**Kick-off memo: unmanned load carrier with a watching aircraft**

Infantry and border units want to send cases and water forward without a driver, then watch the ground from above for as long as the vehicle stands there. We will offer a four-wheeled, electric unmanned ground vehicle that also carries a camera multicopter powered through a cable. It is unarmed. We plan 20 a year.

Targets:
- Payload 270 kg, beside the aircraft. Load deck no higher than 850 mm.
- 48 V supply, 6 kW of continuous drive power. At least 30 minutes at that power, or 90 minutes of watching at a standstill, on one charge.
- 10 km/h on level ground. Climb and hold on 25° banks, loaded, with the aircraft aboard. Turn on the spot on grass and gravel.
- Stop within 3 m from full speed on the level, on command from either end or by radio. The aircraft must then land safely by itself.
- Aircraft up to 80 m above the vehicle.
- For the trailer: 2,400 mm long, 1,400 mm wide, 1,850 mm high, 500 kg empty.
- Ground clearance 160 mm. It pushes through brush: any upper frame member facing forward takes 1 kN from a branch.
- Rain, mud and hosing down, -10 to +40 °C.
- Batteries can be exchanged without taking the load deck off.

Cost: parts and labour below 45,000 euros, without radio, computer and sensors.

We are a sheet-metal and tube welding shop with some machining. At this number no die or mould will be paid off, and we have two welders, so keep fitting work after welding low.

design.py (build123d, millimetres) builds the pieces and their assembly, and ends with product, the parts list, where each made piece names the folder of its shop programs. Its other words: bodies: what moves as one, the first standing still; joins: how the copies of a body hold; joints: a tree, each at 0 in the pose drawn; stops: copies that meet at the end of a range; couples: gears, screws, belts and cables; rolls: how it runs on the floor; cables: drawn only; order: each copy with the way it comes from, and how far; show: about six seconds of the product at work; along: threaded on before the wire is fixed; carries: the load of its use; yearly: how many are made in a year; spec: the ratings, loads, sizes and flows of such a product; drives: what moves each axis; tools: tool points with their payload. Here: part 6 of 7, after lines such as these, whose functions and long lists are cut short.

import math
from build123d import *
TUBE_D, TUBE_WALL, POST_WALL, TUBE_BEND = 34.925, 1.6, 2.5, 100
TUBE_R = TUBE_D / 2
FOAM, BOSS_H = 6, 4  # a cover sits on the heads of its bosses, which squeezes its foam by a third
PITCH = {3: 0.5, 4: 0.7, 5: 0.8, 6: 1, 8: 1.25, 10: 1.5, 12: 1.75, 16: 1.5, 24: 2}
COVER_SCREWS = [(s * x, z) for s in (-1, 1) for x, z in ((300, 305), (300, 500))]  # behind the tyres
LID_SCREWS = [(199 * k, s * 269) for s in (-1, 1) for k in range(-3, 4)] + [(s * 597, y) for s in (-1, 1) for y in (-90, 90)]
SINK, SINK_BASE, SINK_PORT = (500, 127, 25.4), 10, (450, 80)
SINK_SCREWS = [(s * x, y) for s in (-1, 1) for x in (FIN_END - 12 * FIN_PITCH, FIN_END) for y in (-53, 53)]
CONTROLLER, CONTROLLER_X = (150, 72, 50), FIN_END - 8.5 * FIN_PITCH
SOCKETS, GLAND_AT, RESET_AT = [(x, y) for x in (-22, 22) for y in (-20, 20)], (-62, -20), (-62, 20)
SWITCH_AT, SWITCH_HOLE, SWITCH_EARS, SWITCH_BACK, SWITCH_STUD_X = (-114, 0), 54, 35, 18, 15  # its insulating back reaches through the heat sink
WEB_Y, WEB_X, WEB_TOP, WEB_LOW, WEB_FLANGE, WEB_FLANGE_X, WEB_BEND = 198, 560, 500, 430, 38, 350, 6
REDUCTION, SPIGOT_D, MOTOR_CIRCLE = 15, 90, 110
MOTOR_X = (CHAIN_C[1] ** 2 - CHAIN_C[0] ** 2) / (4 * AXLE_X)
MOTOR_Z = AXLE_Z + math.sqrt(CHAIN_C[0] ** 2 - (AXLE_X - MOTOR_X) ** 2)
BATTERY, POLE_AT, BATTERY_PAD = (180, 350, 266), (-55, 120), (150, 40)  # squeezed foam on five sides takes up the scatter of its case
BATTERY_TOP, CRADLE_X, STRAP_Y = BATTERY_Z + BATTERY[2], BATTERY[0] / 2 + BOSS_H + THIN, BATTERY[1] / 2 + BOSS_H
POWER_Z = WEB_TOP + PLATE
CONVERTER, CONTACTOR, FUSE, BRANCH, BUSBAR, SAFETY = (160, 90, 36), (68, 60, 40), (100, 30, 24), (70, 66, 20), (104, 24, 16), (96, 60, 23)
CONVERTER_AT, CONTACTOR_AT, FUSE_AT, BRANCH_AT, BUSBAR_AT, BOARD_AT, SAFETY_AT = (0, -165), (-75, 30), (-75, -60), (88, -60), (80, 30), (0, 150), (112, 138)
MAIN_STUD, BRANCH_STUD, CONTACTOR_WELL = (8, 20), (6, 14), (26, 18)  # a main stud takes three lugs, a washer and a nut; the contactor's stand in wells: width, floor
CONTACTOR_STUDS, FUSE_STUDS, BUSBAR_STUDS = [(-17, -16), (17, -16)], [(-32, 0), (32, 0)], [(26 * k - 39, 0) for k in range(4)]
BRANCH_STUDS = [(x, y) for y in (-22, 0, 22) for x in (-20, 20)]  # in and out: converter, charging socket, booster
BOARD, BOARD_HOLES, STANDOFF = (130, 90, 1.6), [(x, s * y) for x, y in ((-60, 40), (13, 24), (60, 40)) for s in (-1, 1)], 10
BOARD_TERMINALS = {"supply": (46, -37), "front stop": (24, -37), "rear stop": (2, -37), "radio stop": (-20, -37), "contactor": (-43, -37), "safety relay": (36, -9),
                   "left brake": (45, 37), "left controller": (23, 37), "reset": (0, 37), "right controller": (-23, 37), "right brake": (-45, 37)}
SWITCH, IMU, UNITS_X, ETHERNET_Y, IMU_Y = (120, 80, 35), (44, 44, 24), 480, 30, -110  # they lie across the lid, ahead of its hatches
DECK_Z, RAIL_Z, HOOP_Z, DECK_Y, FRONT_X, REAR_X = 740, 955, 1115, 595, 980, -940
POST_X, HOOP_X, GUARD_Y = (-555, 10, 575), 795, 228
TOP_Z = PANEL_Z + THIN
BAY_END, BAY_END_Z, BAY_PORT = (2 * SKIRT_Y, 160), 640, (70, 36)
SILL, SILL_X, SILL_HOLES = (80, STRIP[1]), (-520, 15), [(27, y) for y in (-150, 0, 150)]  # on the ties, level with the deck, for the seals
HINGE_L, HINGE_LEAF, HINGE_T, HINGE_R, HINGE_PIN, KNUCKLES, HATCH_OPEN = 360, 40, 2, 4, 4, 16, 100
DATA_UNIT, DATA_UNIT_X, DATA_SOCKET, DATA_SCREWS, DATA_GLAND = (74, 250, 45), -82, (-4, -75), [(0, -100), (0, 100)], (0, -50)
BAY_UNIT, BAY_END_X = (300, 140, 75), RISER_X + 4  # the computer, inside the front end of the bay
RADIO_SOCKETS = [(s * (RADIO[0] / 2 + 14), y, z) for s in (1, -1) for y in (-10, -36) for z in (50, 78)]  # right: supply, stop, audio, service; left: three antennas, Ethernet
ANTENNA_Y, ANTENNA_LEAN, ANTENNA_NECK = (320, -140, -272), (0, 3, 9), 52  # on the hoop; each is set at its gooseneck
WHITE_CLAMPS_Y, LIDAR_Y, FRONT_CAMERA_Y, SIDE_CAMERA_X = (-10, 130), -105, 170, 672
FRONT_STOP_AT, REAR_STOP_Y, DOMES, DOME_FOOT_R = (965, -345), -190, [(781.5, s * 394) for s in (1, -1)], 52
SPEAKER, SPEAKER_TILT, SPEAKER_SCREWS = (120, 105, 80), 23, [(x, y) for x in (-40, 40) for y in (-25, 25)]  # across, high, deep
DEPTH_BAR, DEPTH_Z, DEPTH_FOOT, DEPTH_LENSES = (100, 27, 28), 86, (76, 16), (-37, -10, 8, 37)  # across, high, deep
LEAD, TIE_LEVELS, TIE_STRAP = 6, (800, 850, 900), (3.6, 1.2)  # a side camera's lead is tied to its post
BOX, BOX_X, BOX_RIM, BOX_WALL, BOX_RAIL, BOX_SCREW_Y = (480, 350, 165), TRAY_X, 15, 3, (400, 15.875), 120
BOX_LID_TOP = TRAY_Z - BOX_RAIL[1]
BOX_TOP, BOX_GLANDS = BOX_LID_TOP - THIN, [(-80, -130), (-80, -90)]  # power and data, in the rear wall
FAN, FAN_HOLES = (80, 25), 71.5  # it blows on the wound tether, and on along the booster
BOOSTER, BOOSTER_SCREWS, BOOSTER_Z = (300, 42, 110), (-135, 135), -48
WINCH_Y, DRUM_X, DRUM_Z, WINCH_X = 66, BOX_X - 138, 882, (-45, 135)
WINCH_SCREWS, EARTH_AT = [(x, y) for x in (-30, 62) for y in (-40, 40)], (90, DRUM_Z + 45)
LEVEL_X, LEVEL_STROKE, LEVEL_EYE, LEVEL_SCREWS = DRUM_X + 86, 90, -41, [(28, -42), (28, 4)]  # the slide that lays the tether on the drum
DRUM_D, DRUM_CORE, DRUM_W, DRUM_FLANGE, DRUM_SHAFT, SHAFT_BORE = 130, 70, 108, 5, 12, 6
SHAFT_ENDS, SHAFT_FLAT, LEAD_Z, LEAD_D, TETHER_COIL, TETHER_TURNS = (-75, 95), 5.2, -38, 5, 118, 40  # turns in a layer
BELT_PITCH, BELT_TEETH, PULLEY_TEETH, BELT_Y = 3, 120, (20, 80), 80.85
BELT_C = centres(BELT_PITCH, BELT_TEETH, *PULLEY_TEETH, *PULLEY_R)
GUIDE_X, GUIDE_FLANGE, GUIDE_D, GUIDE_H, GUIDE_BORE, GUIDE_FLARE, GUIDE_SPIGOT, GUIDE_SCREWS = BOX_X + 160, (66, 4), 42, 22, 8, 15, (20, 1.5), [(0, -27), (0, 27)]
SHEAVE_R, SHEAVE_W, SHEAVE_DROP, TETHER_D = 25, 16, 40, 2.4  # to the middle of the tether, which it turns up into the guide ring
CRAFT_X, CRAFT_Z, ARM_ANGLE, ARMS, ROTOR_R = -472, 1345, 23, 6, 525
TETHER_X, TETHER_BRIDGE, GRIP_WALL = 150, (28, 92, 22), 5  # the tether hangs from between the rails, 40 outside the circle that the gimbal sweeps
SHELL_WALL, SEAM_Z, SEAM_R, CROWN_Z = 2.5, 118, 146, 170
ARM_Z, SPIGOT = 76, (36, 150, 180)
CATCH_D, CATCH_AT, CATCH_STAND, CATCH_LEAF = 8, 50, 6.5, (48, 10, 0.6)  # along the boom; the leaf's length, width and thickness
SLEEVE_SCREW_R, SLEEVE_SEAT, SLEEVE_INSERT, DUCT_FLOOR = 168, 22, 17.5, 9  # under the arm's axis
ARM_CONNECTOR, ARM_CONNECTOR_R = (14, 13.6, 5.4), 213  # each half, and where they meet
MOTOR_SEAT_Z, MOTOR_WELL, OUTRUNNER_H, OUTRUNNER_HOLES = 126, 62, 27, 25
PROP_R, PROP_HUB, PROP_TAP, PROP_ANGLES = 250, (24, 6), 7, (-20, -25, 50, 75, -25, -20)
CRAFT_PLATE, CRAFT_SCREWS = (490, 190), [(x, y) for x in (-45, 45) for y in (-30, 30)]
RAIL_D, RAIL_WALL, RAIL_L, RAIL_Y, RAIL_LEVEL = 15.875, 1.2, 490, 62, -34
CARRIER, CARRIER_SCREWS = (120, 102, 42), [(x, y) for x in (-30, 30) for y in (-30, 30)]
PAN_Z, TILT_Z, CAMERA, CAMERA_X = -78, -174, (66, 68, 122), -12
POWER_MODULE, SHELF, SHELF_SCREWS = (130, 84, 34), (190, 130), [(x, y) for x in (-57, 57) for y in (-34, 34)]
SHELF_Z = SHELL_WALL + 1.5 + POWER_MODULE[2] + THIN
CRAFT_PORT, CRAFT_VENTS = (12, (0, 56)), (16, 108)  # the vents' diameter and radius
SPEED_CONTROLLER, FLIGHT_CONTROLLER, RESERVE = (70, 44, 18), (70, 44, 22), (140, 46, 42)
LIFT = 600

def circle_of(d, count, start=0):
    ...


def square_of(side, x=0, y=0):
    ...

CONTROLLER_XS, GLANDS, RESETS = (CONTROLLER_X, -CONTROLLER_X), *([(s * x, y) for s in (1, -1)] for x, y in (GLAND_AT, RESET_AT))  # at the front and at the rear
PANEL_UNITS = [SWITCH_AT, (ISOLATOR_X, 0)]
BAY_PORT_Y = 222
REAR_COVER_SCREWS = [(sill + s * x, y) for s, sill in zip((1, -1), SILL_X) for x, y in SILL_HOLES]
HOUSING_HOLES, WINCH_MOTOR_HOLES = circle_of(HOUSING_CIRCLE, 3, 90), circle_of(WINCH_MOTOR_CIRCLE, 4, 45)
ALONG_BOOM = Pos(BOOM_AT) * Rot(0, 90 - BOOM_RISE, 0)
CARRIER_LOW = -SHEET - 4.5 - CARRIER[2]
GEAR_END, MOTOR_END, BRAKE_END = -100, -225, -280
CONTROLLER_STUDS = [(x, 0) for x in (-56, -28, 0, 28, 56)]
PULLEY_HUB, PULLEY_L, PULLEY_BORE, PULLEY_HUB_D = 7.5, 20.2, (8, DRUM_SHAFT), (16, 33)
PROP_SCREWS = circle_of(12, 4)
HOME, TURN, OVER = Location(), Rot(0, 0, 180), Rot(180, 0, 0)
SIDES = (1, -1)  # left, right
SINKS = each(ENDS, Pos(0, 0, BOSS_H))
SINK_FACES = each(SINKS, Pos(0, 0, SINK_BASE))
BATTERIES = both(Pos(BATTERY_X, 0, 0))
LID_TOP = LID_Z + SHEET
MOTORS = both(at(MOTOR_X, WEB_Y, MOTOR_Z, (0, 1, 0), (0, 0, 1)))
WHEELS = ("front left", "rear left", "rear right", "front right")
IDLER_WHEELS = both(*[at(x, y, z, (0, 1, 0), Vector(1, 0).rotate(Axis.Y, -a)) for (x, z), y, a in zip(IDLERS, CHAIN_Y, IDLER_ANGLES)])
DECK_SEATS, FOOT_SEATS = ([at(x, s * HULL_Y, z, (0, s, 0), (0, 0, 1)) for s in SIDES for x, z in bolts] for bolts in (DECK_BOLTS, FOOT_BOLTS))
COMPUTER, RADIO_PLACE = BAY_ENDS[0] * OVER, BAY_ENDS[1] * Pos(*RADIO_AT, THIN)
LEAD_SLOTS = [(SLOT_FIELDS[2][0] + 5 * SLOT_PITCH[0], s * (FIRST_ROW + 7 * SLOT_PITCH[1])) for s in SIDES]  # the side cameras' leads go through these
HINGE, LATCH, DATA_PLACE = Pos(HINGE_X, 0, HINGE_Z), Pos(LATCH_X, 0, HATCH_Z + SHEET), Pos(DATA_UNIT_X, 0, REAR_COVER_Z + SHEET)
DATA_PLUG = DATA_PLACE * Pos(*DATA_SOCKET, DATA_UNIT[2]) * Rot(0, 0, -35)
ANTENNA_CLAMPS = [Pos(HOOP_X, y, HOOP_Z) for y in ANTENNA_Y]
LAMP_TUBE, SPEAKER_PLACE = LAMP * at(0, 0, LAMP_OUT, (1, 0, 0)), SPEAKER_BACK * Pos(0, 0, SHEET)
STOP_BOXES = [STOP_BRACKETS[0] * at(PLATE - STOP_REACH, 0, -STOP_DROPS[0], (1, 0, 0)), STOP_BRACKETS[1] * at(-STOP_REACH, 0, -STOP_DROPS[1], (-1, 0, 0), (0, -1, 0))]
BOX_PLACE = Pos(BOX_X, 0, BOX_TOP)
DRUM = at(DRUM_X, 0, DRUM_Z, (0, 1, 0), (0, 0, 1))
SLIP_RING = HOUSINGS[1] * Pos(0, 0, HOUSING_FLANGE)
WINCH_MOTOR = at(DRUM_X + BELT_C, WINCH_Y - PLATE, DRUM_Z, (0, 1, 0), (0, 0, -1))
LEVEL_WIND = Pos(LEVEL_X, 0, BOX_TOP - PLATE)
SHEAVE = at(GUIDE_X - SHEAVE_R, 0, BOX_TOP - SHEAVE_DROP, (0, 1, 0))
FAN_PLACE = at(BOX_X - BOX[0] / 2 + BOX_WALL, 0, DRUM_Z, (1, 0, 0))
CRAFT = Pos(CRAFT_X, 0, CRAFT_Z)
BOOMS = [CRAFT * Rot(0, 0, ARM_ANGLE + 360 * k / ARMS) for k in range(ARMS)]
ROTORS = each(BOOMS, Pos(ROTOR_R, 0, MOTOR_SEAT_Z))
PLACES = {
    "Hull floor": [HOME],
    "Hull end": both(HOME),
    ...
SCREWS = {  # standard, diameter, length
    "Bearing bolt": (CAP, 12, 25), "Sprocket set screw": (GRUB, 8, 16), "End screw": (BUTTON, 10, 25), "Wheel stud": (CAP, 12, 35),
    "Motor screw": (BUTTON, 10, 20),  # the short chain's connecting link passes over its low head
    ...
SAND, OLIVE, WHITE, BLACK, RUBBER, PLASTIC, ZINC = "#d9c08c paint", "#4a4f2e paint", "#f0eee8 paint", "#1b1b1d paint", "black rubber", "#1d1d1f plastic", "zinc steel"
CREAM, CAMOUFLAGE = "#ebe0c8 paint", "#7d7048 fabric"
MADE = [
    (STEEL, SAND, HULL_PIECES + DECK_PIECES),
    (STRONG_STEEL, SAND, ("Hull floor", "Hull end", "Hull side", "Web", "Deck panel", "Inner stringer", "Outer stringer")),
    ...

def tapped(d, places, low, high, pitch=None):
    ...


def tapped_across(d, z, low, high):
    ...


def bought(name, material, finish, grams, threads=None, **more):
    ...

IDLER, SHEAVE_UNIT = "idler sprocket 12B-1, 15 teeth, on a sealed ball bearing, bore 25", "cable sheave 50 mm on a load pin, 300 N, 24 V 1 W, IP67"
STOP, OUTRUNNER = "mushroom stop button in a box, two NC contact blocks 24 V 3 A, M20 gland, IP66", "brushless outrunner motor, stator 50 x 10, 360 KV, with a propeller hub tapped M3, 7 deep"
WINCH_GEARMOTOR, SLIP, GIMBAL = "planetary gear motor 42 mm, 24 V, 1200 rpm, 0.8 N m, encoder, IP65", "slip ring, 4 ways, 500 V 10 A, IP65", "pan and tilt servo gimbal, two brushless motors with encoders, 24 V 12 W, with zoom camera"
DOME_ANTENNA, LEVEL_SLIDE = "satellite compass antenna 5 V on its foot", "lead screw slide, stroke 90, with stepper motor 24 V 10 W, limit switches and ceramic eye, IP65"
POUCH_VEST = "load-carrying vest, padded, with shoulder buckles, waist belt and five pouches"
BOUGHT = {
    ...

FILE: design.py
    "Vest": bought(POUCH_VEST, "fabric", "#8a6c42 fabric", 900),
    "Front pouch": bought(POUCH_VEST, "fabric", CAMOUFLAGE, 240),
    "Side pouch": bought(POUCH_VEST, "fabric", CAMOUFLAGE, 70),
    "Belly pouch": bought(POUCH_VEST, "fabric", CAMOUFLAGE, 180),
    "Box": bought("stacking box 510 x 380 x 165", "PP", "#85888c plastic", 1500,  # its holes and slots are cut by hand
                  [{"male": False, "d": 16, "pitch": PITCH[16], "from": [4 - BOX[0] / 2, *place], "to": [-6 - BOX[0] / 2, *place]} for place in BOX_GLANDS]),
    "Booster": bought("potted tether supply 48 V to 400 V 1.5 kW, fused, with insulation monitor, modem and two motor drivers, IP67", "aluminium", "aluminium", 2100, tapped(6, [(x, 0) for x in BOOSTER_SCREWS], 0, 14)),
    "Fan": bought("fan 80 x 25, 24 V 5 W, 100 m3/h, with M4 inserts, IP68", "PBT", PLASTIC, 110, tapped(4, square_of(FAN_HOLES), 0, FAN[1])),
    "Sheave bracket": bought(SHEAVE_UNIT, "aluminium", "black anodised", 70, tapped(4, GUIDE_SCREWS, 0, -8)),
    "Sheave": bought(SHEAVE_UNIT, "aluminium", "aluminium", 85),
    "Drum bearing outer ring": {"bought": "BEARING 6001"},
    "Drum bearing inner ring": {"bought": "BEARING 6001"},
    "Circlip": bought("shaft circlip DIN 471 12 x 1, groove 11.5 x 1.1", "spring steel", "blackened steel", 0.5),
    "Tether": bought("tether cable 2.4 mm, ETFE for 150 C, aramid braid, 500 V 5 A, 100 m wound", "cable", RUBBER, 1100),
    "Slip ring": bought(SLIP, "aluminium", BLACK, 70),
    "Slip ring rotor": bought(SLIP, "brass and plastic", "brass", 25),
    "Winch motor": bought(WINCH_GEARMOTOR, "steel", "steel", 620, tapped(4, WINCH_MOTOR_HOLES, 0, -8)),
    "Winch motor shaft": bought(WINCH_GEARMOTOR, "steel", "bright steel", 12),
    **{name: bought(f"timing pulley HTD 3M, {teeth} teeth, 9 mm belt, bore {bore}", "aluminium", "aluminium", grams, tapped_across(4, PULLEY_HUB / 2, bore / 2, hub / 2))
       for name, teeth, bore, hub, grams in zip(("Motor pulley", "Drum pulley"), PULLEY_TEETH, PULLEY_BORE, PULLEY_HUB_D, (11, 165))},
    "Level wind rail": bought(LEVEL_SLIDE, "aluminium and steel", "black anodised", 230),
    "Level wind carriage": bought(LEVEL_SLIDE, "aluminium and bronze", "aluminium", 20),
    "Winch belt": bought(f"timing belt round-tooth 3 mm, 9 wide, endless, {BELT_PITCH * BELT_TEETH} long, {BELT_TEETH} teeth", "rubber", RUBBER, 7.1, flexible=True),
    "Power module": bought("air power module 400 V to 25 V 1.5 kW, with fan, tether modem, 5 V output, and changeover diode, 1 A charger and disconnect for a reserve battery", "aluminium", "black anodised", 560, tapped(4, CRAFT_SCREWS, 0, 12) + tapped(3, SHELF_SCREWS, POWER_MODULE[2], POWER_MODULE[2] - 9)),
    "Reserve battery": bought("lithium polymer battery 22.2 V 4 Ah with protection board and thermistor", "lithium cells", "#2b3f6a plastic", 590),
    "Speed controller": bought("speed controller, six channels, 25 V 30 A each", "aluminium", "black anodised", 85),
    "Flight controller": bought("flight controller 5 V 3 W with Ethernet", "aluminium", "#c8641e paint", 75),
    "Craft antenna": bought("satellite antenna with compass 5 V", "ASA", PLASTIC, 48),
    "Outrunner base": bought(OUTRUNNER, "aluminium 7075", "black anodised", 24.9, tapped(3, circle_of(OUTRUNNER_HOLES, 4), 0, 4)),
    "Outrunner windings": bought(OUTRUNNER, "copper on silicon steel", "copper", 74.8),
    "Outrunner bell": bought(OUTRUNNER, "aluminium and steel", "black anodised", 78.3, tapped(3, PROP_SCREWS, OUTRUNNER_H, OUTRUNNER_H - PROP_TAP)),
    "Left-hand propeller": bought("carbon propeller 20 x 6, clockwise", "carbon fibre", "#2a2c30 plastic", 34),
    "Right-hand propeller": bought("carbon propeller 20 x 6, anticlockwise", "carbon fibre", "#2a2c30 plastic", 34),
    "Shoe": bought("rubber ferrule for 12.7 tube", "rubber", RUBBER, 4),
    "Block insert": {"bought": "INSERT M4x8"},
    "Sleeve insert": {"bought": "INSERT M4x8"},
    "Collar nut": {"bought": "ISO10511 M4", "finish": "blackened steel"},
    "Arm catch": bought("tube snap button 8 mm, single, for 32 mm tube", "spring steel", ZINC, 8.2, flexible=True),
    **{name: bought("keyed three-pole motor connector pair, 15 A, 30 A peak", "PA6 and brass", "#e8b400 plastic", 1.3) for name in ("Arm socket", "Arm plug")},
    "Canopy screw": {"bought": "TAPPING 2.9x13"},
    "Gimbal base": bought(GIMBAL, "aluminium", BLACK, 190, tapped(3, CARRIER_SCREWS, CARRIER_LOW, CARRIER_LOW - 6)),
    "Gimbal yoke": bought(GIMBAL, "aluminium", BLACK, 160),
    "Gimbal camera": bought(GIMBAL, "aluminium", BLACK, 430),
}
DARK_SCREWS = ("Deck screw", "Foot bolt", "Clamp screw", "Sink screw", "Bracket screw", "Block screw", "Propeller screw", "Sleeve screw", "Collar screw", "Lamp screw", "Loudspeaker screw")
PIECES = {
    **{name: {"folder": name.lower().replace(" ", "_"), "material": material, "finish": finish} for material, finish, names in MADE for name in names},
    **{name: {"bought": f"{standard} M{d}x{length}", "finish": "blackened steel" if name in DARK_SCREWS else ZINC} for name, (standard, d, length) in SCREWS.items()},
    **BOUGHT,
}


def copies(*names):
    return [f"{name}-{k + 1}" for name in names for k in range(len(PLACES[name]))]


def share(k, parts, *names):
    """The k-th of so many equal shares of each piece's copies."""
    return [copy for name in names for i, copy in enumerate(copies(name)) if i * parts // len(PLACES[name]) == k]


def joined(kind, many, few):
    """Joins each of the many to the one of the few whose share it is."""
    many, few = (copies(side) if isinstance(side, str) else side for side in (many, few))
    return [[copy, few[k * len(few) // len(many)], kind] for k, copy in enumerate(many)]


def welded(a, *others):
    """Welds each copy of a piece to each copy of the others."""
    return [[x, y, "weld"] for x in copies(a) for y in copies(*others)]


def rounded(v):
    return [round(c, 4) for c in v]


def pointing(place, way=(0, 0, 1)):
    return rounded((place * Pos(way)).position - place.position)


DECK_RING, RAIL_RING = copies("Ring half")[:2], copies("Ring half")[2:]
PADS, POSTS, TOW_EYES, TUBE_EYES, BOSSES, WELD_NUTS = (copies(name) for name in ("Outer bearing pad", "Post", "Tow eye", "Tube eye", "Blind boss", "Weld nut"))
BOSS_SEATS = [*copies("Top frame") * len(LID_SCREWS), *sorted(copies("Hull end") * len(SINK_SCREWS)), *sorted(copies("Hull side") * len(COVER_SCREWS)), *sorted(copies("Sill") * len(SILL_HOLES))]
PAD_SEATS = [seat for k in (1, 2) for seat in (f"Battery strap-{k}", f"Battery cradle-{k}", f"Battery stop-{2 * k - 1}", f"Battery cradle-{k}", f"Battery stop-{2 * k}")]
HULL_BOSSES = len(BOSSES) - len(REAR_COVER_SCREWS)
JOINS = [  # all welds are MIG seams, in aluminium TIG
    *welded("Hull floor", "Hull end", "Hull side", "Web"), *welded("Hull side", "Hull end", "Top frame"), *welded("Hull end", "Top frame"), *welded("Battery cradle", "Web"),
    *joined("weld", PADS, "Hull side"), *joined("weld", "Bearing pad", "Web"), *joined("weld", "Nose pad", "Hull end"),
    *joined("weld", WELD_NUTS[:len(DECK_SEATS)], "Hull side"), *joined("weld", WELD_NUTS[len(DECK_SEATS):], "Hull side"), *joined("weld", "Idler bridge", "Web"), *joined("weld", "Idler bridge", "Hull side"),
    *joined("weld", BOSSES, BOSS_SEATS), *joined("weld", "Lid boss", "Hull lid"), *joined("weld", "Web nut", "Web"), *joined("weld", "Battery stop", "Battery cradle"),
    *joined("press", "Shaft seal", PADS), *joined("snap", "Side plug", "Hull side"), *joined("snap", "Bay grommet", "Bay end"), *joined("snap", "Deck grommet", "Deck panel"),
    *joined("snap", "Craft bush", "Craft plate"), *joined("tie", "Cable tie", [POSTS[2], POSTS[8]]), *joined("glue", "Battery pad", PAD_SEATS),
    [*DECK_RING, "weld"], [*RAIL_RING, "weld"], *joined("weld", POSTS, DECK_RING), *joined("weld", POSTS, RAIL_RING), *joined("weld", RAIL_RING, "Hoop"),
    *joined("weld", "Bow", "Hoop"), *joined("weld", "Bow", RAIL_RING), *joined("weld", "Bearer", DECK_RING), *welded("Tie", "Bearer"),
    *joined("weld", "Outrigger", "Bearer"), *joined("weld", "Outrigger", DECK_RING), *joined("weld", "Guard tube", DECK_RING), *joined("weld", "Rack tube", DECK_RING),
    *joined("weld", copies("Guard tube", "Guard rib", "Rack tube", "Rack rib"), "Cross tube"), *joined("weld", copies("Guard tube", "Guard rib", "Rack tube", "Rack rib"), "Foot plate"),
    *joined("weld", "Deck panel", DECK_RING), *joined("weld", "Deck panel", "Bearer"), *welded("Front strip", "Bearer"), *joined("weld", "Deck stop", "Deck panel"), *joined("weld", "Outrigger", "Skirt"), *joined("weld", "Skirt", "Deck panel"),
    *welded("Bay end", "Skirt"), *joined("weld", "Gusset", "Guard tube"), *welded("Step", "Gusset"), *joined("weld", copies("Guard tube", "Guard rib", "Rack tube", "Rack rib"), "Rack floor"),
    *[join for name in ("Inner stringer", "Outer stringer") for join in (*joined("weld", "Outrigger", name), *joined("weld", name, DECK_RING), *joined("weld", name, "Deck panel"))], *welded("Hatch", "Hatch rib", "Hatch stop"),
    *joined("weld", "Lifting eye", RAIL_RING), *joined("weld", "Lifting eye", [POSTS[k] for k in (3, 5, 9, 11)]), *joined("weld", "Lashing eye", "Deck panel"),
    *joined("weld", TUBE_EYES[:-2], DECK_RING), *joined("weld", TUBE_EYES[-2:], RAIL_RING),
    *joined("weld", copies("Sill", "Hinge sill"), "Tie"), *welded("Bearer", "Sill", "Hinge sill"),
    *joined("glue", "Hatch pad", "Bearer"), *joined("glue", "Hatch seal", "Hatch"), *joined("glue", "Rear cover seal", "Rear cover"),
    *joined("weld", "Rail loop", RAIL_RING + RAIL_RING[:1]), *joined("weld", TOW_EYES, copies("Guard tube", "Rack tube")),
    *welded("Tray floor", "Tray side", "Tray end", "Tray leg", "Box rail"), *welded("Tray side", "Tray end"), *joined("weld", "Leg foot", "Tray leg"),
    *joined("press", "Drum bearing outer ring", "Bearing housing"), *joined("linked", "Tether", "Drum"), *joined("glue", "Slip ring rotor", "Drum shaft"),
    *joined("rests", "Vest", "Hoop"),
    *joined("tie", "Twin cable tie", ["Bow-1", POSTS[4], "Bow-2", POSTS[10]]), *joined("clamp", "Lamp bracket", "Rear lamp"), *joined("glue", "Lamp cap", "Rear lamp"),
    *joined("glue", "Battery mat", "Battery cradle"), *joined("snap", "Circlip", "Drum shaft"),
    *joined("press", "Cross pin", "Axle"), *joined("snap", "Idler circlip", "Idler pin"),
    *joined("snap", "Arm catch", "Boom"), *joined("snap", "Arm catch", "Arm sleeve"), *joined("glue", "Motor pod", "Boom"), *joined("glue", "Arm socket", "Arm sleeve"),
    *joined("glue", "Reserve pad", "Shelf"), *joined("glue", "Craft antenna", "Canopy"),
    *joined("glue", copies("Speed controller", "Flight controller"), "Shelf"), *joined("glue", "Reserve battery", "Reserve pad"),  # self-adhesive hook-and-loop tape, so they come out
    *joined("clamp", "Skid block", copies("Skid")[::-1]), *joined("clamp", "Skid block", copies("Craft rail")[::-1] * 2),
    *[[holder, rail, "clamp"] for holder in copies("Camera carrier", "Tether bridge") for rail in copies("Craft rail")], *joined("press", "Shoe", "Skid"),
    *joined("press", "Block insert", "Skid block"), *joined("press", "Sleeve insert", "Arm sleeve"), *joined("press", "Lamp insert", "Lamp bracket"),  # melted in with a hot tip
]

AXLE_PIECES = ("Axle", "Bearing unit inner ring", "Sprocket", "Sprocket key", "Sprocket set screw", "Hub key", "Hub", "Wheel stud", "Axle washer", "Axle nut", "Cross pin", "Rim", "Tyre", "Wheel nut")
AIRFRAME = ("Craft plate", "Craft body", "Power module", "Body screw", "Shelf", "Shelf screw", "Reserve pad", "Reserve battery", "Speed controller", "Flight controller", "Canopy", "Canopy screw", "Craft antenna",
            "Arm sleeve", "Boom", "Motor pod", "Outrunner base", "Outrunner windings", "Outrunner screw", "Skid", "Shoe", "Skid block", "Block insert", "Block screw", "Craft rail", "Camera carrier", "Gimbal base", "Gimbal screw",
            "Craft bush", "Tether bridge", "Tether grip", "Grip nut", "Craft switch", "Switch nut", "Sleeve insert", "Sleeve screw", "Arm socket", "Arm plug", "Arm catch", "Collar screw", "Collar nut")
PROPS = [f"{('Left', 'Right')[k % 2]}-hand propeller-{k // 2 + 1}" for k in range(ARMS)]
DRIVEN = (("left", WHEELS[0], WHEELS[1]), ("right", WHEELS[2], WHEELS[3]))  # side, wheel on the short chain, wheel on the long chain
BODIES = {
    "hull": ["Hull floor-1"],
    **{f"{name} wheel": share(k, 4, *AXLE_PIECES) + share(k, 6, "End washer", "End screw") for k, name in enumerate(WHEELS)},
    **{f"{name} idler": share(k, 4, "Idler sprocket") for k, name in enumerate(WHEELS)},
    **{f"{side} pinion": share(k, 2, "Reducer output", "Double pinion") + share(4 + k, 6, "End washer", "End screw") for k, (side, *_) in enumerate(DRIVEN)},
    **{f"{side} motor": share(k, 2, "Motor rotor", "Brake disc") for k, (side, *_) in enumerate(DRIVEN)},
    "drum": copies("Drum", "Drum shaft", "Drum set screw", "Tether", "Drum bearing inner ring", "Circlip", "Slip ring rotor", "Drum pulley", "Drum pulley screw"),
    "winch motor": copies("Winch motor shaft", "Motor pulley", "Motor pulley screw"),
    "level wind": copies("Level wind carriage"),
    "sheave": copies("Sheave"),
    "hatch": copies("Hatch", "Hatch rib", "Hatch stop", "Hatch seal", "Hinge moving leaf", "Latch body", "Latch nut") + share(0, 2, "Hinge screw", "Hinge nut"),
    "latch": copies("Latch spindle", "Latch cam", "Cam screw"),
    "aircraft": copies(*AIRFRAME),
    **{f"rotor {k + 1}": [PROPS[k], *share(k, ARMS, "Outrunner bell", "Propeller screw")] for k in range(ARMS)},
    "pan": copies("Gimbal yoke"),
    "tilt": copies("Gimbal camera"),
}


def hinge(name, on, place, axis=(0, 1, 0), **more):
    return {"name": name, "type": "hinge", "on": on, "moves": name, "at": rounded(place.position), "axis": list(axis), **more}


JOINTS = [
    *[hinge(f"{name} wheel", "hull", place) for name, place in zip(WHEELS, PLACES["Rim"])],
    *[hinge(f"{name} idler", "hull", place) for name, place in zip(WHEELS, IDLER_WHEELS)],
    *[hinge(f"{side} {part}", "hull", place) for (side, *_), place in zip(DRIVEN, MOTORS) for part in ("pinion", "motor")],
    hinge("drum", "hull", DRUM),
    hinge("winch motor", "hull", WINCH_MOTOR),
    hinge("sheave", "hull", SHEAVE),
    hinge("hatch", "hull", HINGE, range=[0, HATCH_OPEN], after={"latch": 90}, holds_by=copies("Hinge fixed leaf", "Hinge moving leaf")),
    hinge("latch", "hatch", LATCH, (0, 0, 1), range=[0, 90], holds_by=copies("Latch body", "Latch spindle")),
    {"name": "level wind", "type": "slide", "on": "hull", "moves": "level wind", "at": rounded(LEVEL_WIND.position), "axis": [0, 1, 0], "range": [-LEVEL_STROKE / 2, LEVEL_STROKE / 2]},
    # The aircraft only stands on the tray; its rotors fly it freely to the end of the 100 m tether, which the drum pays out. The slide is its take-off
    {"name": "lift", "type": "slide", "on": "hull", "moves": "aircraft", "at": rounded(CRAFT.position), "axis": [0, 0, 1], "range": [0, LIFT], "loose": True},
    *[hinge(f"rotor {k + 1}", "aircraft", place, (0, 0, 1)) for k, place in enumerate(ROTORS)],
    hinge("pan", "aircraft", CRAFT * Pos(0, 0, PAN_Z), (0, 0, 1), range=[-180, 180]),
    hinge("tilt", "pan", CRAFT * Pos(0, 0, TILT_Z), (1, 0, 0), range=[-105, 15]),
]
COUPLES = [
    *[couple for k, (side, near, far) in enumerate(DRIVEN) for couple in (
        {"follows": f"{side} pinion", "drive": f"{near} wheel", "between": [f"Double pinion-{k + 1}", f"Sprocket-{2 * k + 1}"], "belt": f"Short chain-{k + 1}"},
        {"follows": f"{far} wheel", "drive": f"{side} pinion", "between": [f"Sprocket-{2 * k + 2}", f"Double pinion-{k + 1}"], "belt": f"Long chain-{k + 1}"},
        {"follows": f"{side} motor", "drive": f"{side} pinion", "ratio": REDUCTION, "between": [f"Motor rotor-{k + 1}", f"Reducer output-{k + 1}"], "unit": True})],
    *[{"follows": f"{name} idler", "drive": f"{name} wheel", "between": [f"Idler sprocket-{k + 1}", f"Sprocket-{k + 1}"], "belt": f"{('Short', 'Long')[k % 2]} chain-{k // 2 + 1}"} for k, name in enumerate(WHEELS)],
    {"follows": "winch motor", "drive": "drum", "between": ["Motor pulley-1", "Drum pulley-1"], "belt": "Winch belt-1"},
]
DRIVES = [
    *[{"joint": f"{near} wheel", "by": [f"Motor stator-{k + 1}", f"Motor rotor-{k + 1}"], "rated": 250, "peak": 750, "speed": 600, "brake": True} for k, (_, near, _) in enumerate(DRIVEN)],
    {"joint": "drum", "by": ["Winch motor-1", "Winch motor shaft-1"], "rated": 3, "peak": 6, "speed": 1800},
    {"joint": "level wind", "by": ["Level wind rail-1", "Level wind carriage-1"], "rated": 90, "peak": 140, "speed": 15},
    *[{"joint": f"rotor {k + 1}", "by": [f"Outrunner windings-{k + 1}", f"Outrunner bell-{k + 1}"], "rated": 0.4, "peak": 0.6, "speed": 30000} for k in range(ARMS)],
    {"joint": "pan", "by": ["Gimbal base-1", "Gimbal yoke-1"], "rated": 0.2, "peak": 0.3, "speed": 60},
    {"joint": "tilt", "by": ["Gimbal yoke-1", "Gimbal camera-1"], "rated": 0.2, "peak": 0.3, "speed": 60},
]


def route(body, bend, *points):
    """A way through these points with its corners rounded."""
    points = [Vector(p) for p in points]
    legs = [b - a for a, b in zip(points, points[1:])]
    through = [(points[0], legs[0])]
    for k, (p, u, v) in enumerate(zip(points[1:], legs, legs[1:])):
        reach = min(bend * math.tan(math.radians(u.get_angle(v)) / 2), u.length * (0.48, 0.9)[k == 0], v.length * (0.48, 0.9)[k == len(legs) - 2])
        through += [(p - u.normalized() * reach, u), (p + v.normalized() * reach, v)]
    return [[body, rounded(p), rounded(way.normalized())] for p, way in (*through, (points[-1], legs[-1]))]


def cable(d, *points, finish=RUBBER, body="hull", bend=None):
    return {"d": d, "finish": finish, "through": route(body, bend or 4 * d, *points)}


def on(place, *points):
    return [(place * Pos(p)).position for p in points]

def loom(end, side, k):
    """Place k of the loom that runs along a side of the hull, clear of the battery and its port; side 1 is the left."""
    y, z = side * SIDES[end] * (LOOM_AT[0] + LOOM_PITCH * (k // 2)), LOOM_AT[1] + LOOM_PITCH * (k % 2)
    return on(ENDWISE[end], (520, y, z), (RISER_GAP_X, y, z))


def from_sink(end, x, y, depth, side, k):
    """From a terminal under a heat sink, up the slope and along a loom."""
    under = [(x, y, -depth)] * (depth < 56) + [(x, y, -56), (x, 92, -56)]
    return [*on(SINKS[end], *under), *loom(end, side, k)]


def signal_plug(end, x):
    """Out of a signal plug in a motor controller's upper side."""
    return on(SINKS[end], (CONTROLLER_XS[end] + x, CONTROLLER[1] / 2, -40), (CONTROLLER_XS[end] + x, 92, -48))


def across(end, y):
    """From a loom's end, over the gap between battery and power plate."""
    return SIDES[end] * RISER_GAP_X, y, LANE_Z


def into_well(k):
    """To stud k of the contactor, through the mouth of its well."""
    x, y, z = CONTACTOR_ENDS[k]
    return [(x, y - 42, z + 6), (x, y, z)]


def from_plug(end, k):
    return on(SINK_FACES[end], (*SOCKETS[k], 50), (*SOCKETS[k], (120, 90)[end]))


def into_bay(end, side, k):
    """Place k in the port of a bay end."""
    return [(SIDES[end] * x, side * BAY_PORT_Y + 11 * (k % 2) - 5.5, BAY_END_Z - 21 + 10.5 * (k // 2)) for x in (680, 540)]


def to_board(name):
    """Down into a terminal of the stop board."""
    x, y = BOARD_TERMINALS[name]
    return [(BOARD_AT[0] + x, BOARD_AT[1] + y + math.copysign(22, y), LANE_Z), (BOARD_AT[0] + x, BOARD_AT[1] + y, LANE_Z), (BOARD_AT[0] + x, BOARD_AT[1] + y, POWER_Z + STANDOFF + BOARD[2])]


RED, ORANGE = "#b02820 rubber", "#d9701e rubber"
ENDWISE, LANE_Z, CROSS_LANE_Z, RISER_GAP_X, LOOM_AT, LOOM_PITCH = (HOME, TURN), 548, 537, 178, (230, 526), 13
POLES = [[(battery * Pos(POLE_AT[0], s * POLE_AT[1], BATTERY_TOP + 13)).position for s in (-1, 1)] for battery in BATTERIES]  # plus, minus
FUSE_ENDS, BRANCH_ENDS, CONTACTOR_ENDS, BUSBAR_ENDS = (
    [(spot[0] + x, spot[1] + y, POWER_Z + foot + 8) for x, y in studs]
    for foot, spot, studs in ((FUSE[2], FUSE_AT, FUSE_STUDS), (BRANCH[2], BRANCH_AT, BRANCH_STUDS), (CONTACTOR_WELL[1], CONTACTOR_AT, CONTACTOR_STUDS), (BUSBAR[2], BUSBAR_AT, BUSBAR_STUDS)))
SWITCH_STUDS, SWITCH_DEPTH = [[x + s * SWITCH_STUD_X for s in (-1, 1)] for x, _ in PANEL_UNITS], SWITCH_BACK - SINK_BASE + 8
CONVERTER_FACE_Y, CONVERTER_Z = CONVERTER_AT[1] + CONVERTER[1] / 2, POWER_Z + 20
BOOSTER_FORK, BOOSTER_FACE_Y = (-20, 82, LANE_Z), BOX_WALL - BOX[1] / 2 + BOOSTER[1]
BOX_FLOOR_Z = BOX_TOP - BOX[2] + BOX_WALL + 3
ON_DECK, TIED_X, EYE = TOP_Z + 3, POST_X[2] - TUBE_R - LEAD / 2, (LEVEL_WIND * Pos(0, 0, LEVEL_EYE)).position
STUD_X = [[middle + s * x for x, _ in CONTROLLER_STUDS] for s, middle in zip(SIDES, CONTROLLER_XS)]
COMPUTER_FACE_X, SWITCH_TOP, IMU_TOP = BAY_END_X - BAY_UNIT[2], LID_TOP + BOSS_H + SWITCH[2], LID_TOP + BOSS_H + IMU[2]
COMPUTER_PLUG_Z, CONNECTOR_Z = BAY_END_Z + 45, ARM_Z - DUCT_FLOOR + ARM_CONNECTOR[2] / 2


def to_switch(k, side):
    """Down into port k of the Ethernet switch."""
    x, y = UNITS_X - 25, ETHERNET_Y - 49 + 14 * k
    return [(x, side * 200, 655 + 4 * k), (x, y, 655 + 4 * k), (x, y, SWITCH_TOP)]


def to_computer(y):
    return [(485, math.copysign(205, y), COMPUTER_PLUG_Z), (485, y, COMPUTER_PLUG_Z), (COMPUTER_FACE_X, y, COMPUTER_PLUG_Z)]


def to_inertial_unit(side, y):
    return [(UNITS_X + 12, side * 190, 645), (UNITS_X + 12, IMU_Y + y, 645), (UNITS_X + 12, IMU_Y + y, IMU_TOP)]


def into_box(k):
    """Through gland k of the tether station's box, to the booster."""
    return on(BOX_PLACE, (-BOX[0] / 2 - 90, *BOX_GLANDS[k]), (28 - BOX[0] / 2, *BOX_GLANDS[k]), (-BOOSTER[0] / 2 - 32, -150, 16 * k - 118), (-BOOSTER[0] / 2, -150, 16 * k - 118))


def service_loop(k, x):
    """Lead k from the lid to the booster: it lies along the box's floor, so that the lid lifts out with the winch wired."""
    y, far, end, z = 9 * k - 106, BOX_X + BOX[0] / 2 - 25, BOX_X + 130 - 20 * k, BOX_FLOOR_Z + 50
    return [(x, y, BOX_FLOOR_Z), (far, y, BOX_FLOOR_Z), (far, y, z), (end, y, z), (end, BOOSTER_FACE_Y, z)]


def through_bush(x, y):
    """Up through the bush in the aircraft's plate."""
    return [(x, CRAFT_PORT[1][1] + y, z) for z in (-18, 20)]


def to_radio(k, reach=35):
    """Into socket k of the radio."""
    x, y, z = RADIO_SOCKETS[k]
    return on(RADIO_PLACE, (x + math.copysign(reach, x), y, z), (x, y, z))


def bay_to_radio(k):
    """Out of the rear bay end's left port, to socket k of the radio's left side."""
    (_, y, z), inside = into_bay(1, 1, 7 - 2 * k)
    bend, socket = to_radio(4 + k)
    return [inside, (socket.X + (0, 28, -14, 14)[k], y, z), bend, socket]


def down_bow(side, k, from_y):
    """Lead k swings in under a bow from its antenna's side, runs behind the post, and on down into the bay."""
    off, y = TUBE_R + (k + 0.5) * LEAD, side * GUARD_Y
    x, z, r = FRONT_X - off, HOOP_Z - off, TUBE_BEND - off
    bend = [(x - r + r * math.sin(a), y, z - r + r * math.cos(a)) for a in (math.radians(15 * n) for n in range(7))]
    swing = [(HOOP_X + 40, y + aside, z) for aside in (math.copysign(48, from_y - y), 0)]
    return [*swing, *bend, (x, y, 785 + 8 * k), (885, side * (160 - 10 * k), 785 + 8 * k), (850, side * (150 - 10 * k), 690)]


def in_craft(d, *points, finish=RUBBER):
    return cable(d, *on(CRAFT, *points), finish=finish, body="aircraft")


# Supply rails
#  48 V, 100 Ah, 400 A peak: both batteries, each fused 200 A > main fuse 250 A > isolator > contactor, 50 mm2, return by the busbar. The most drawn is 2 x 130 + 36 + 12 = 308 A.
#     Behind the contactor: the motor controllers (80 A; their 220 A peak flows in the phases at low speed) and the booster (36 A, fuse 50 A, 2 x 6 mm2, gland at the rear).
#     Ahead of the contactor: the converter (12 A, fuse 20 A, 4 mm2). Ahead of the isolator: the charging socket (50 A, fuse 60 A). All branch fuses are fed by 16 mm2.
#  24 V, 20 A, from the converter's fused outputs: the stop board (3 A), and by the supply sockets the computer, the Ethernet switch, the radio and the rear lamp.
#     The switch feeds the lidar and the three cameras; the computer feeds the inertial unit, its three antennas and the depth camera at 5 V; the radio drives the loudspeaker.
#  400 V, 4 A, isolated and monitored, from the booster, whose case is bonded to the winch frame: slip ring > tether > power module.
#  25 V, 60 A, from the module: speed controller and gimbal; 5 V: flight controller. The reserve battery hangs on the module's changeover diode, and the craft switch disconnects it.
# Drivers and inputs
#  Wheel motors: three 16 mm2 cores and an encoder cable, with the thermistor that derates them, from their controller. CAN: computer > bus socket > left controller > right controller.
#  Brakes (24 V, 1.25 A each): a transistor each on the stop board. A controller lifts its brake only while its motor holds torque; at rest, on a fault or without CAN the brake is on.
#  Stop: both buttons and the radio stop lie in the safety relay's two loops. Its instant contact orders the controllers' quick stop, at 0.25 g, or at less downhill, forward or in reverse, as the computer sets it by the slope.
#     1.5 s later its delayed contact cuts the brakes' supply, the torque and the contactor, and with this the winch, the level wind and the tether; the aircraft lands on its reserve.
#     It closes again only at a press of a reset button, and only if the contactor's mirror contact shows that this has opened.
#  Winch motor, its encoder, the level wind, the sheave's load pin and the fan: the booster, which the computer reaches by the Ethernet switch and the data unit.
#  Aircraft: booster's modem > tether > module's modem > flight controller > speed controller (rotor motors, 10 A each, by a connector in each sleeve) and gimbal.
CABLES = [
    cable(12, POLES[0][0], (140, -106, CROSS_LANE_Z), (20, -106, CROSS_LANE_Z), FUSE_ENDS[1], finish=RED),
    cable(12, POLES[1][0], (-165, 120, CROSS_LANE_Z), (-165, -98, CROSS_LANE_Z), (-70, -98, CROSS_LANE_Z), FUSE_ENDS[1], finish=RED),
    cable(12, POLES[0][1], (165, 120, CROSS_LANE_Z), (165, BUSBAR_AT[1], CROSS_LANE_Z), BUSBAR_ENDS[3]),
    cable(12, POLES[1][1], (-192, -120, CROSS_LANE_Z), (-192, -36, LANE_Z), (10, -36, LANE_Z), BUSBAR_ENDS[0]),
    cable(12, *from_sink(1, SWITCH_STUDS[1][0], 0, SWITCH_DEPTH, -1, 1), across(1, FUSE_AT[1]), FUSE_ENDS[0], finish=RED),
    cable(12, *from_sink(1, SWITCH_STUDS[1][1], 0, SWITCH_DEPTH, -1, 3), across(1, -28), *into_well(0), finish=RED),
    *[cable(12, *from_sink(end, STUD_X[end][0], 0, 56, 1, 1), across(end, y), *into_well(1), finish=RED) for end, y in enumerate((-12, -24))],
    cable(12, *from_sink(0, STUD_X[0][1], 0, 56, 1, 3), across(0, 72), (BUSBAR_ENDS[2][0], 72, LANE_Z), BUSBAR_ENDS[2]),
    cable(12, *from_sink(1, STUD_X[1][1], 0, 56, 1, 3), across(1, -94), (45, -94, LANE_Z), (45, -15, LANE_Z), BUSBAR_ENDS[1]),
    cable(7, *from_sink(0, SWITCH_STUDS[0][0], 0, SWITCH_DEPTH, -1, 1), across(0, BRANCH_AT[1]), BRANCH_ENDS[3], finish=RED),
    cable(7, *from_sink(0, SWITCH_STUDS[0][1], 0, SWITCH_DEPTH, -1, 3), across(0, 0), (BUSBAR_ENDS[2][0], 0, LANE_Z), BUSBAR_ENDS[2]),
    cable(7, BRANCH_ENDS[2], (10, -60, LANE_Z), (-40, -82, LANE_Z), (-80, -82, LANE_Z), FUSE_ENDS[0], finish=RED),
    *[cable(7, *into_well(well)[::-1], (0, -30, LANE_Z), (30, BRANCH_ENDS[k][1], CROSS_LANE_Z), BRANCH_ENDS[k], finish=RED) for well, k in ((0, 0), (1, 4))],
    cable(5, BRANCH_ENDS[1], (135, -127, CONVERTER_Z + 6), (CONVERTER[0] / 2, -127, CONVERTER_Z + 6), finish=RED),
    cable(5, BUSBAR_ENDS[0], (25, -10, CONVERTER_Z + 4), (25, CONVERTER_FACE_Y, CONVERTER_Z)),
    cable(5, (CONVERTER[0] / 2, -140, CONVERTER_Z), (156, -140, CONVERTER_Z), (156, 83, CROSS_LANE_Z), *to_board("supply")),
    cable(5, (CONTACTOR_AT[0], CONTACTOR_AT[1] + CONTACTOR[1] / 2, CROSS_LANE_Z), (CONTACTOR_AT[0], 85, CROSS_LANE_Z), *to_board("contactor")),
    cable(7, (*SAFETY_AT, POWER_Z + SAFETY[2]), (*SAFETY_AT, LANE_Z), *to_board("safety relay")[1:]),
    cable(5, *on(SINKS[0], (*SOCKETS[2], -5), (*SOCKETS[2], -45), (SOCKETS[2][0], 70, -45)), *signal_plug(0, 14)[::-1]),
    cable(5, *signal_plug(0, 42), *loom(0, 1, 7), across(0, 205), across(1, 205), *loom(1, 1, 7)[::-1], *signal_plug(1, 42)[::-1]),
    *[lead for end, (turn, side, stop) in enumerate(zip(ENDWISE, ("left", "right"), ("front stop", "rear stop"))) for lead in (
        *[cable(8, *from_sink(end, STUD_X[end][2 + k], 0, 56, 1, 2 * k), *on(turn, (RISER_GAP_X, 145 + 12 * k, LOOM_AT[1]), (RISER_GAP_X, 145 + 12 * k, 479), (MOTOR_X + 15 - 15 * k, 145 + 12 * k, 479), (MOTOR_X + 15 - 15 * k, 71, 479)), finish=ORANGE)
          for k in range(3)],
        cable(5, *signal_plug(end, -42), *loom(end, 1, 6), *on(turn, (RISER_GAP_X, -60, LOOM_AT[1]), (RISER_GAP_X, -140, MOTOR_Z), (MOTOR_X, -140, MOTOR_Z), (MOTOR_X, WEB_Y + BRAKE_END - 20, MOTOR_Z))),
        cable(4, *on(turn, (MOTOR_X, -70, MOTOR_Z + 65), (MOTOR_X, -70, 488), (165, -70, 488), (165, -70, LANE_Z)), (SIDES[end] * 165, 217, LANE_Z), *to_board(f"{side} brake")),
        cable(5, *signal_plug(end, -14), *loom(end, 1, 5), across(end, 212), *to_board(f"{side} controller")),
        cable(5, *from_sink(end, *SOCKETS[0], 5, -1, 5), across(end, 88), *to_board(stop)),
        cable(4, *from_sink(end, *RESETS[end], 5, -1, 7), across(end, 218), *to_board("reset")),
        *[cable(5, *from_sink(end, *SOCKETS[k], 5, -1, 2 * n), (SIDES[end] * RISER_GAP_X, -165 - 15 * n, LOOM_AT[1]), (SIDES[end] * CONVERTER[0] / 2, -165 - 15 * n, CONVERTER_Z))
          for n, k in enumerate((1, 3 - end))])],
    cable(5, *from_sink(1, *SOCKETS[3], 5, -1, 6), across(1, 96), *to_board("radio stop")),
    cable(6, BRANCH_ENDS[5], (135, -20, LANE_Z), (135, BOOSTER_FORK[1], LANE_Z), BOOSTER_FORK, finish=RED),
    cable(6, BUSBAR_ENDS[1], (BUSBAR_ENDS[1][0], BOOSTER_FORK[1], LANE_Z), BOOSTER_FORK),
    cable(10, BOOSTER_FORK, across(1, BOOSTER_FORK[1]), *from_sink(1, *GLANDS[1], 5, -1, 4)[::-1], *on(SINK_FACES[1], (*GLANDS[1], 90)), (-765, -70, 660), *into_box(0)),
    cable(6, *into_box(1)[::-1], (-790, -200, 790), (-720, -222, ON_DECK), (-60, -222, ON_DECK), (-40, -340, ON_DECK), (-190, -450, ON_DECK), (-300, -340, ON_DECK), (-230, -215, ON_DECK + 12),
          (-110, -175, ON_DECK + 8), (10, -175, ON_DECK + 12), *on(DATA_PLUG, (110, 0, 13), (38, 0, 13)), bend=110),
    cable(6, *on(DATA_PLACE, (*DATA_GLAND, -18), (*DATA_GLAND, -70)), (0, -245, 700), (380, -245, 690), *to_switch(6, -1), bend=40),
    cable(6, *from_plug(0, 0), (780, -120, 680), (860, -150, 790), (945, -290, 785), *on(STOP_BOXES[0], (0, -90, 13.5), (0, -18, 13.5)), bend=90),
    cable(6, *from_plug(1, 0), (-850, -60, 660), (-870, -100, 790), *on(STOP_BOXES[1], (0, -125, 13.5), (0, -18, 13.5)), bend=90),
    *[cable(6, *from_plug(0, k), *into_bay(0, -1, k - 1), *to_computer(-20 * k - 80), bend=70) for k in (1, 2)],
    cable(6, *from_plug(0, 3), *into_bay(0, 1, 0), *to_switch(7, 1), bend=70),
    cable(6, *from_plug(1, 1), (-800, -100, 560), (-880, -160, 700), (-895, -175, 850), (-915, -275, 880), *on(PLACES["Lamp cap"][0], (0, 0, 42), (0, 0, 9)), bend=30),
    *[cable(6, *from_plug(1, 3 - k), *to_radio(k, 60), bend=25) for k in (0, 1)],
    cable(6, *to_radio(3, 50)[::-1], (-760, -60, 470), (-880, -60, 480), *on(SPEAKER_PLACE, (SPEAKER[0] / 2 + 45, -20, -25), (SPEAKER[0] / 2 + 45, 20, 15), (SPEAKER[0] / 2, 20, 15)), bend=50),
    cable(6, *on(PLACES["Lidar"][0], (-50, -12, 36), (-110, -12, 36)), (790, -60, 800), (760, -120, 700), *into_bay(0, -1, 2), *to_switch(0, -1), bend=120),
    cable(6, *on(PLACES["Driving camera"][0], (-28, 0, 42), (-75, 0, 42)), (870, 150, 700), *into_bay(0, 1, 1), *to_switch(1, 1), bend=90),
    *[cable(LEAD, *on(camera, (-28, 0, 42), (-60, 0, 42)), (TIED_X, s * 560, 945), (TIED_X, s * DECK_Y, 930), (TIED_X, s * DECK_Y, 772), (x + 5, y, 795), (x, y, 700), (680, s * 480, 700), *into_bay(0, s, 3), *to_switch(2 + k, s), bend=20)
      for k, (s, camera, (x, y)) in enumerate(zip(SIDES, PLACES["Driving camera"][1:], LEAD_SLOTS))],
    *[cable(LEAD, *on(clamp, (21, 0, 62), (58, 0, 62)), *down_bow(s, n, y), *into_bay(0, s, 4 + k), (-300, s * BAY_PORT_Y, 660 + 7 * k), (-440, BAY_PORT_Y, 640 + 7 * k), *bay_to_radio(k), bend=20)
      for k, (clamp, y, s, n) in enumerate(zip(ANTENNA_CLAMPS, ANTENNA_Y, (1, -1, -1), (0, 0, 1)))],
    cable(LEAD, *on(PLACES["Satellite antenna"][0], (0, 52, 8), (0, 85, 8)), (HOOP_X + 48, 95, HOOP_Z), *down_bow(1, 1, WHITE_CLAMPS_Y[0]), *into_bay(0, 1, 6), *to_inertial_unit(1, 0), bend=20),
    *[cable(4, *on(foot, (0, -s * DOME_FOOT_R, 6), (0, -s * 120, 6)), (DOMES[0][0], s * 150, TOP_Z + 12), (760, s * 150, 690), *into_bay(0, s, 8), *to_inertial_unit(s, s * 12), bend=30) for s, foot in zip(SIDES, PLACES["Dome foot"])],
    cable(4, *on(PLACES["Depth camera"][0], (-DEPTH_BAR[2] / 2, 0, DEPTH_Z), (-70, 0, DEPTH_Z)), (820, 80, 700), *into_bay(0, 1, 7), *to_computer(100), finish="#d8d8d4 rubber", bend=90),
    cable(6, *bay_to_radio(3)[::-1], (-420, 245, 700), (380, 245, 690), *to_switch(4, 1), bend=20),
    cable(6, (COMPUTER_FACE_X, to_switch(5, 1)[1][1], COMPUTER_PLUG_Z - 10), *to_switch(5, 1)[1:]),
    cable(4, (COMPUTER_FACE_X, IMU_Y, 625), (UNITS_X - 8, IMU_Y, 625), (UNITS_X - 8, IMU_Y, IMU_TOP)),
    cable(5, *on(SLIP_RING, (0, -17, 36)), *service_loop(0, DRUM_X), finish=ORANGE),
    cable(3, *on(PLACES["Earth screw"][0], (0, 0, 2), (0, 0, 31)), *service_loop(1, DRUM_X + EARTH_AT[0]), finish="#7fb02a rubber"),
    cable(5, *on(WINCH_MOTOR, (19, 0, -104), (DRUM_Z - BOX_FLOOR_Z, 0, -104)), *service_loop(2, DRUM_X + BELT_C)),
    cable(4, *on(LEVEL_WIND, (42, 35, -20), (70, 35, -20), (70, 90, -25)), (LEVEL_X + 70, 90, BOX_FLOOR_Z), *service_loop(3, LEVEL_X + 70)),
    cable(3, *on(SHEAVE, (0, 0, -SHEAVE_W / 2 - 8), (0, 0, -70)), *service_loop(4, LEVEL_X + 70)),
    cable(3, *on(FAN_PLACE, (-FAN[0] / 2, 0, 12), (-150, 0, 12)), (BOX_X - BOOSTER[0] / 2, -150, DRUM_Z)),
    cable(TETHER_D, *on(DRUM, (-1, 0, SHAFT_ENDS[0] + 3), (-1, 0, LEAD_Z + 1), (DRUM_CORE / 2, 0, LEAD_Z + 1)), body="drum", bend=7.5),
    {"d": TETHER_D, "finish": RUBBER, "through": [
        ["hull", [DRUM_X + 18, 0, DRUM_Z + TETHER_COIL / 2 - 3], [1, 0, -0.3]], ["level wind", rounded(EYE), [1, 0, -0.15]],
        *[["hull", rounded(*on(SHEAVE * Rot(0, 0, -turn), (0, SHEAVE_R, 0))), pointing(SHEAVE * Rot(0, 0, -turn), (1, 0, 0))] for turn in (0, 30, 60, 90)], ["hull", [GUIDE_X, 0, BOX_LID_TOP + GUIDE_H], [0, 0, 1]],
        ["aircraft", rounded(*on(CRAFT, (TETHER_X + 45, -45, -230))), [0, 0, 1]],  # it hangs slack while the winch is off
        *route("aircraft", 12, *on(CRAFT, (TETHER_X, 0, -85), (TETHER_X, 0, -10), (TETHER_X - 40, 0, -10), (CARRIER[0] / 2 + 20, 0, RAIL_LEVEL), (20, 0, RAIL_LEVEL), *through_bush(2, 2), (6, POWER_MODULE[1] / 2, 24)))]},
    *[lead for y, finish in ((5, RED), (-5, RUBBER)) for lead in (
        in_craft(5, (POWER_MODULE[0] / 2, 20 + y, 25), (112, 20 + y, 40), (100, 47 + y, SHELF_Z + 12), (SPEED_CONTROLLER[0] / 2, 47 + y, SHELF_Z + 12), finish=finish),
        in_craft(5, (-RESERVE[0] / 2, y, SHELF_Z + 20), (-112, y, SHELF_Z + 20), (-112, y, 28), (-POWER_MODULE[0] / 2, y, 25), finish=finish))],
    in_craft(3, (20, -POWER_MODULE[1] / 2, 24), (20, -88, 24), (20, -88, SHELF_Z + 12), (20, -47 - FLIGHT_CONTROLLER[1] / 2, SHELF_Z + 12)),
    in_craft(3, (12, POWER_MODULE[1] / 2, 24), *through_bush(2, -2)[::-1], (2, 0, -24), (2, 0, CARRIER_LOW), finish=RED),
    in_craft(2, (10 - CARRIER[0] / 2, 0, RAIL_LEVEL), (-20, 0, RAIL_LEVEL), *through_bush(-2, -2), (-6, POWER_MODULE[1] / 2, 24)),
    in_craft(3, (20, -47, SHELF_Z + FLIGHT_CONTROLLER[2]), (20, -47, 100), (20, 47, 100), (20, 47, SHELF_Z + SPEED_CONTROLLER[2])),
    in_craft(3, (0, -47, SHELF_Z + FLIGHT_CONTROLLER[2]), (0, -47, 110), (0, 0, 140), (0, 0, CROWN_Z + 6)),
    in_craft(3, (-20, -47, SHELF_Z + FLIGHT_CONTROLLER[2]), (-20, -47, 96), (-2, 84, 96), (-2, 84, 28), *through_bush(-2, 2)[::-1], (-2, 0, -24), (-2, 0, CARRIER_LOW)),
    *[cable(5, *on(CRAFT, (10 * k - 25, 47, SHELF_Z + SPEED_CONTROLLER[2]), (10 * k - 25, 47, 104)),
            *on(boom, (85, 0, 104), (SPIGOT[1] - 25, 0, ARM_Z), (SPIGOT[2], 0, CONNECTOR_Z), (ARM_CONNECTOR_R - ARM_CONNECTOR[0], 0, CONNECTOR_Z)), body="aircraft")
      for k, boom in enumerate(BOOMS)],
    *[cable(5, *on(boom, (ARM_CONNECTOR_R + ARM_CONNECTOR[0], 0, CONNECTOR_Z)), *on(boom * ALONG_BOOM, (7, 0, 20), (0, -9, CATCH_AT - 12), (0, -9, CATCH_AT + CATCH_LEAF[0])),
            *on(boom, (ROTOR_R - 20, 0, ARM_Z + 24), (ROTOR_R, 0, ARM_Z + 28), (ROTOR_R, 0, MOTOR_SEAT_Z)), body="aircraft") for boom in BOOMS],
]


def fit(names, travel=40, way=(0, 0, 1), only=slice(None), then=None):
    """Steps that bring the copies in, one by one, from a way given in their own coordinates; the pieces of a unit come together."""
    names = [names] if isinstance(names, str) else names
    steps = []
    for k, place in list(enumerate(PLACES[names[0]]))[only]:
        move = {"path": [pointing(place, Vector(way) * travel), list(then)]} if then else {"from": pointing(place, way), "travel": travel}
        steps.append({"put": [f"{name}-{k + 1}" for name in names], **move})
    return steps


def drive_in(name, travel=None, only=slice(None)):
    """Screws, nuts and bolts: those that go in the same way share a step."""
    steps = {}
    for step in fit(name, travel or SCREWS[name][2] + 4, only=only):
        steps.setdefault(tuple(step["from"]), {**step, "put": []})["put"] += step["put"]
    return list(steps.values())


def bring(name, way, travel, only=slice(None)):
    """Steps that bring the copies in from a way of the product."""
    return [{"put": [copy], "from": list(way), "travel": travel} for copy in copies(name)[only]]


def from_sides(name, travel, only=slice(None)):
    """Steps that bring the left copies in from the left, and the right ones from the right."""
    names = copies(name)[only]
    return [{"put": [copy], "from": [0, SIDES[2 * k // len(names)], 0], "travel": travel} for k, copy in enumerate(names)]


def group(name, steps, way, travel):
    return [{"group": name, "steps": steps}, {"put": [f"@{name}"], "from": list(way), "travel": travel}]


def one(k, count=1):
    return slice(k * count, (k + 1) * count)


ABOVE, BELOW, AHEAD, BEHIND = (0, 0, 1), (0, 0, -1), (1, 0, 0), (-1, 0, 0)
UNIT_PIECES = ("Bearing unit housing", "Bearing unit outer ring", "Bearing unit inner ring")
MOTOR_PIECES = ("Reducer case", "Reducer output", "Motor housing", "Motor stator", "Motor rotor", "Brake body", "Brake disc", "Motor encoder")
HULL_STEPS = [
    {"put": ["Hull floor-1"]}, *bring("Web", ABOVE, 400), *drive_in("Web nut", 15), *fit("Bearing pad", 30), *bring("Battery cradle", ABOVE, 300), *bring("Battery stop", ABOVE, 300), *fit("Hull end", 150, AHEAD),
    *from_sides("Hull side", 60), *bring("Idler bridge", ABOVE, 170), *bring("Top frame", ABOVE, 150), *fit("Outer bearing pad", 30), *fit("Nose pad", 30), *fit("Weld nut", 60, only=slice(len(DECK_SEATS))),
    *[{"put": [nut], "path": [pointing(seat, (0, 0, -150)), [math.copysign(200, -seat.position.X), 0, 0]]} for nut, seat in zip(WELD_NUTS[len(DECK_SEATS):], FOOT_SEATS)],
    *drive_in("Blind boss", 15, slice(HULL_BOSSES)),
]
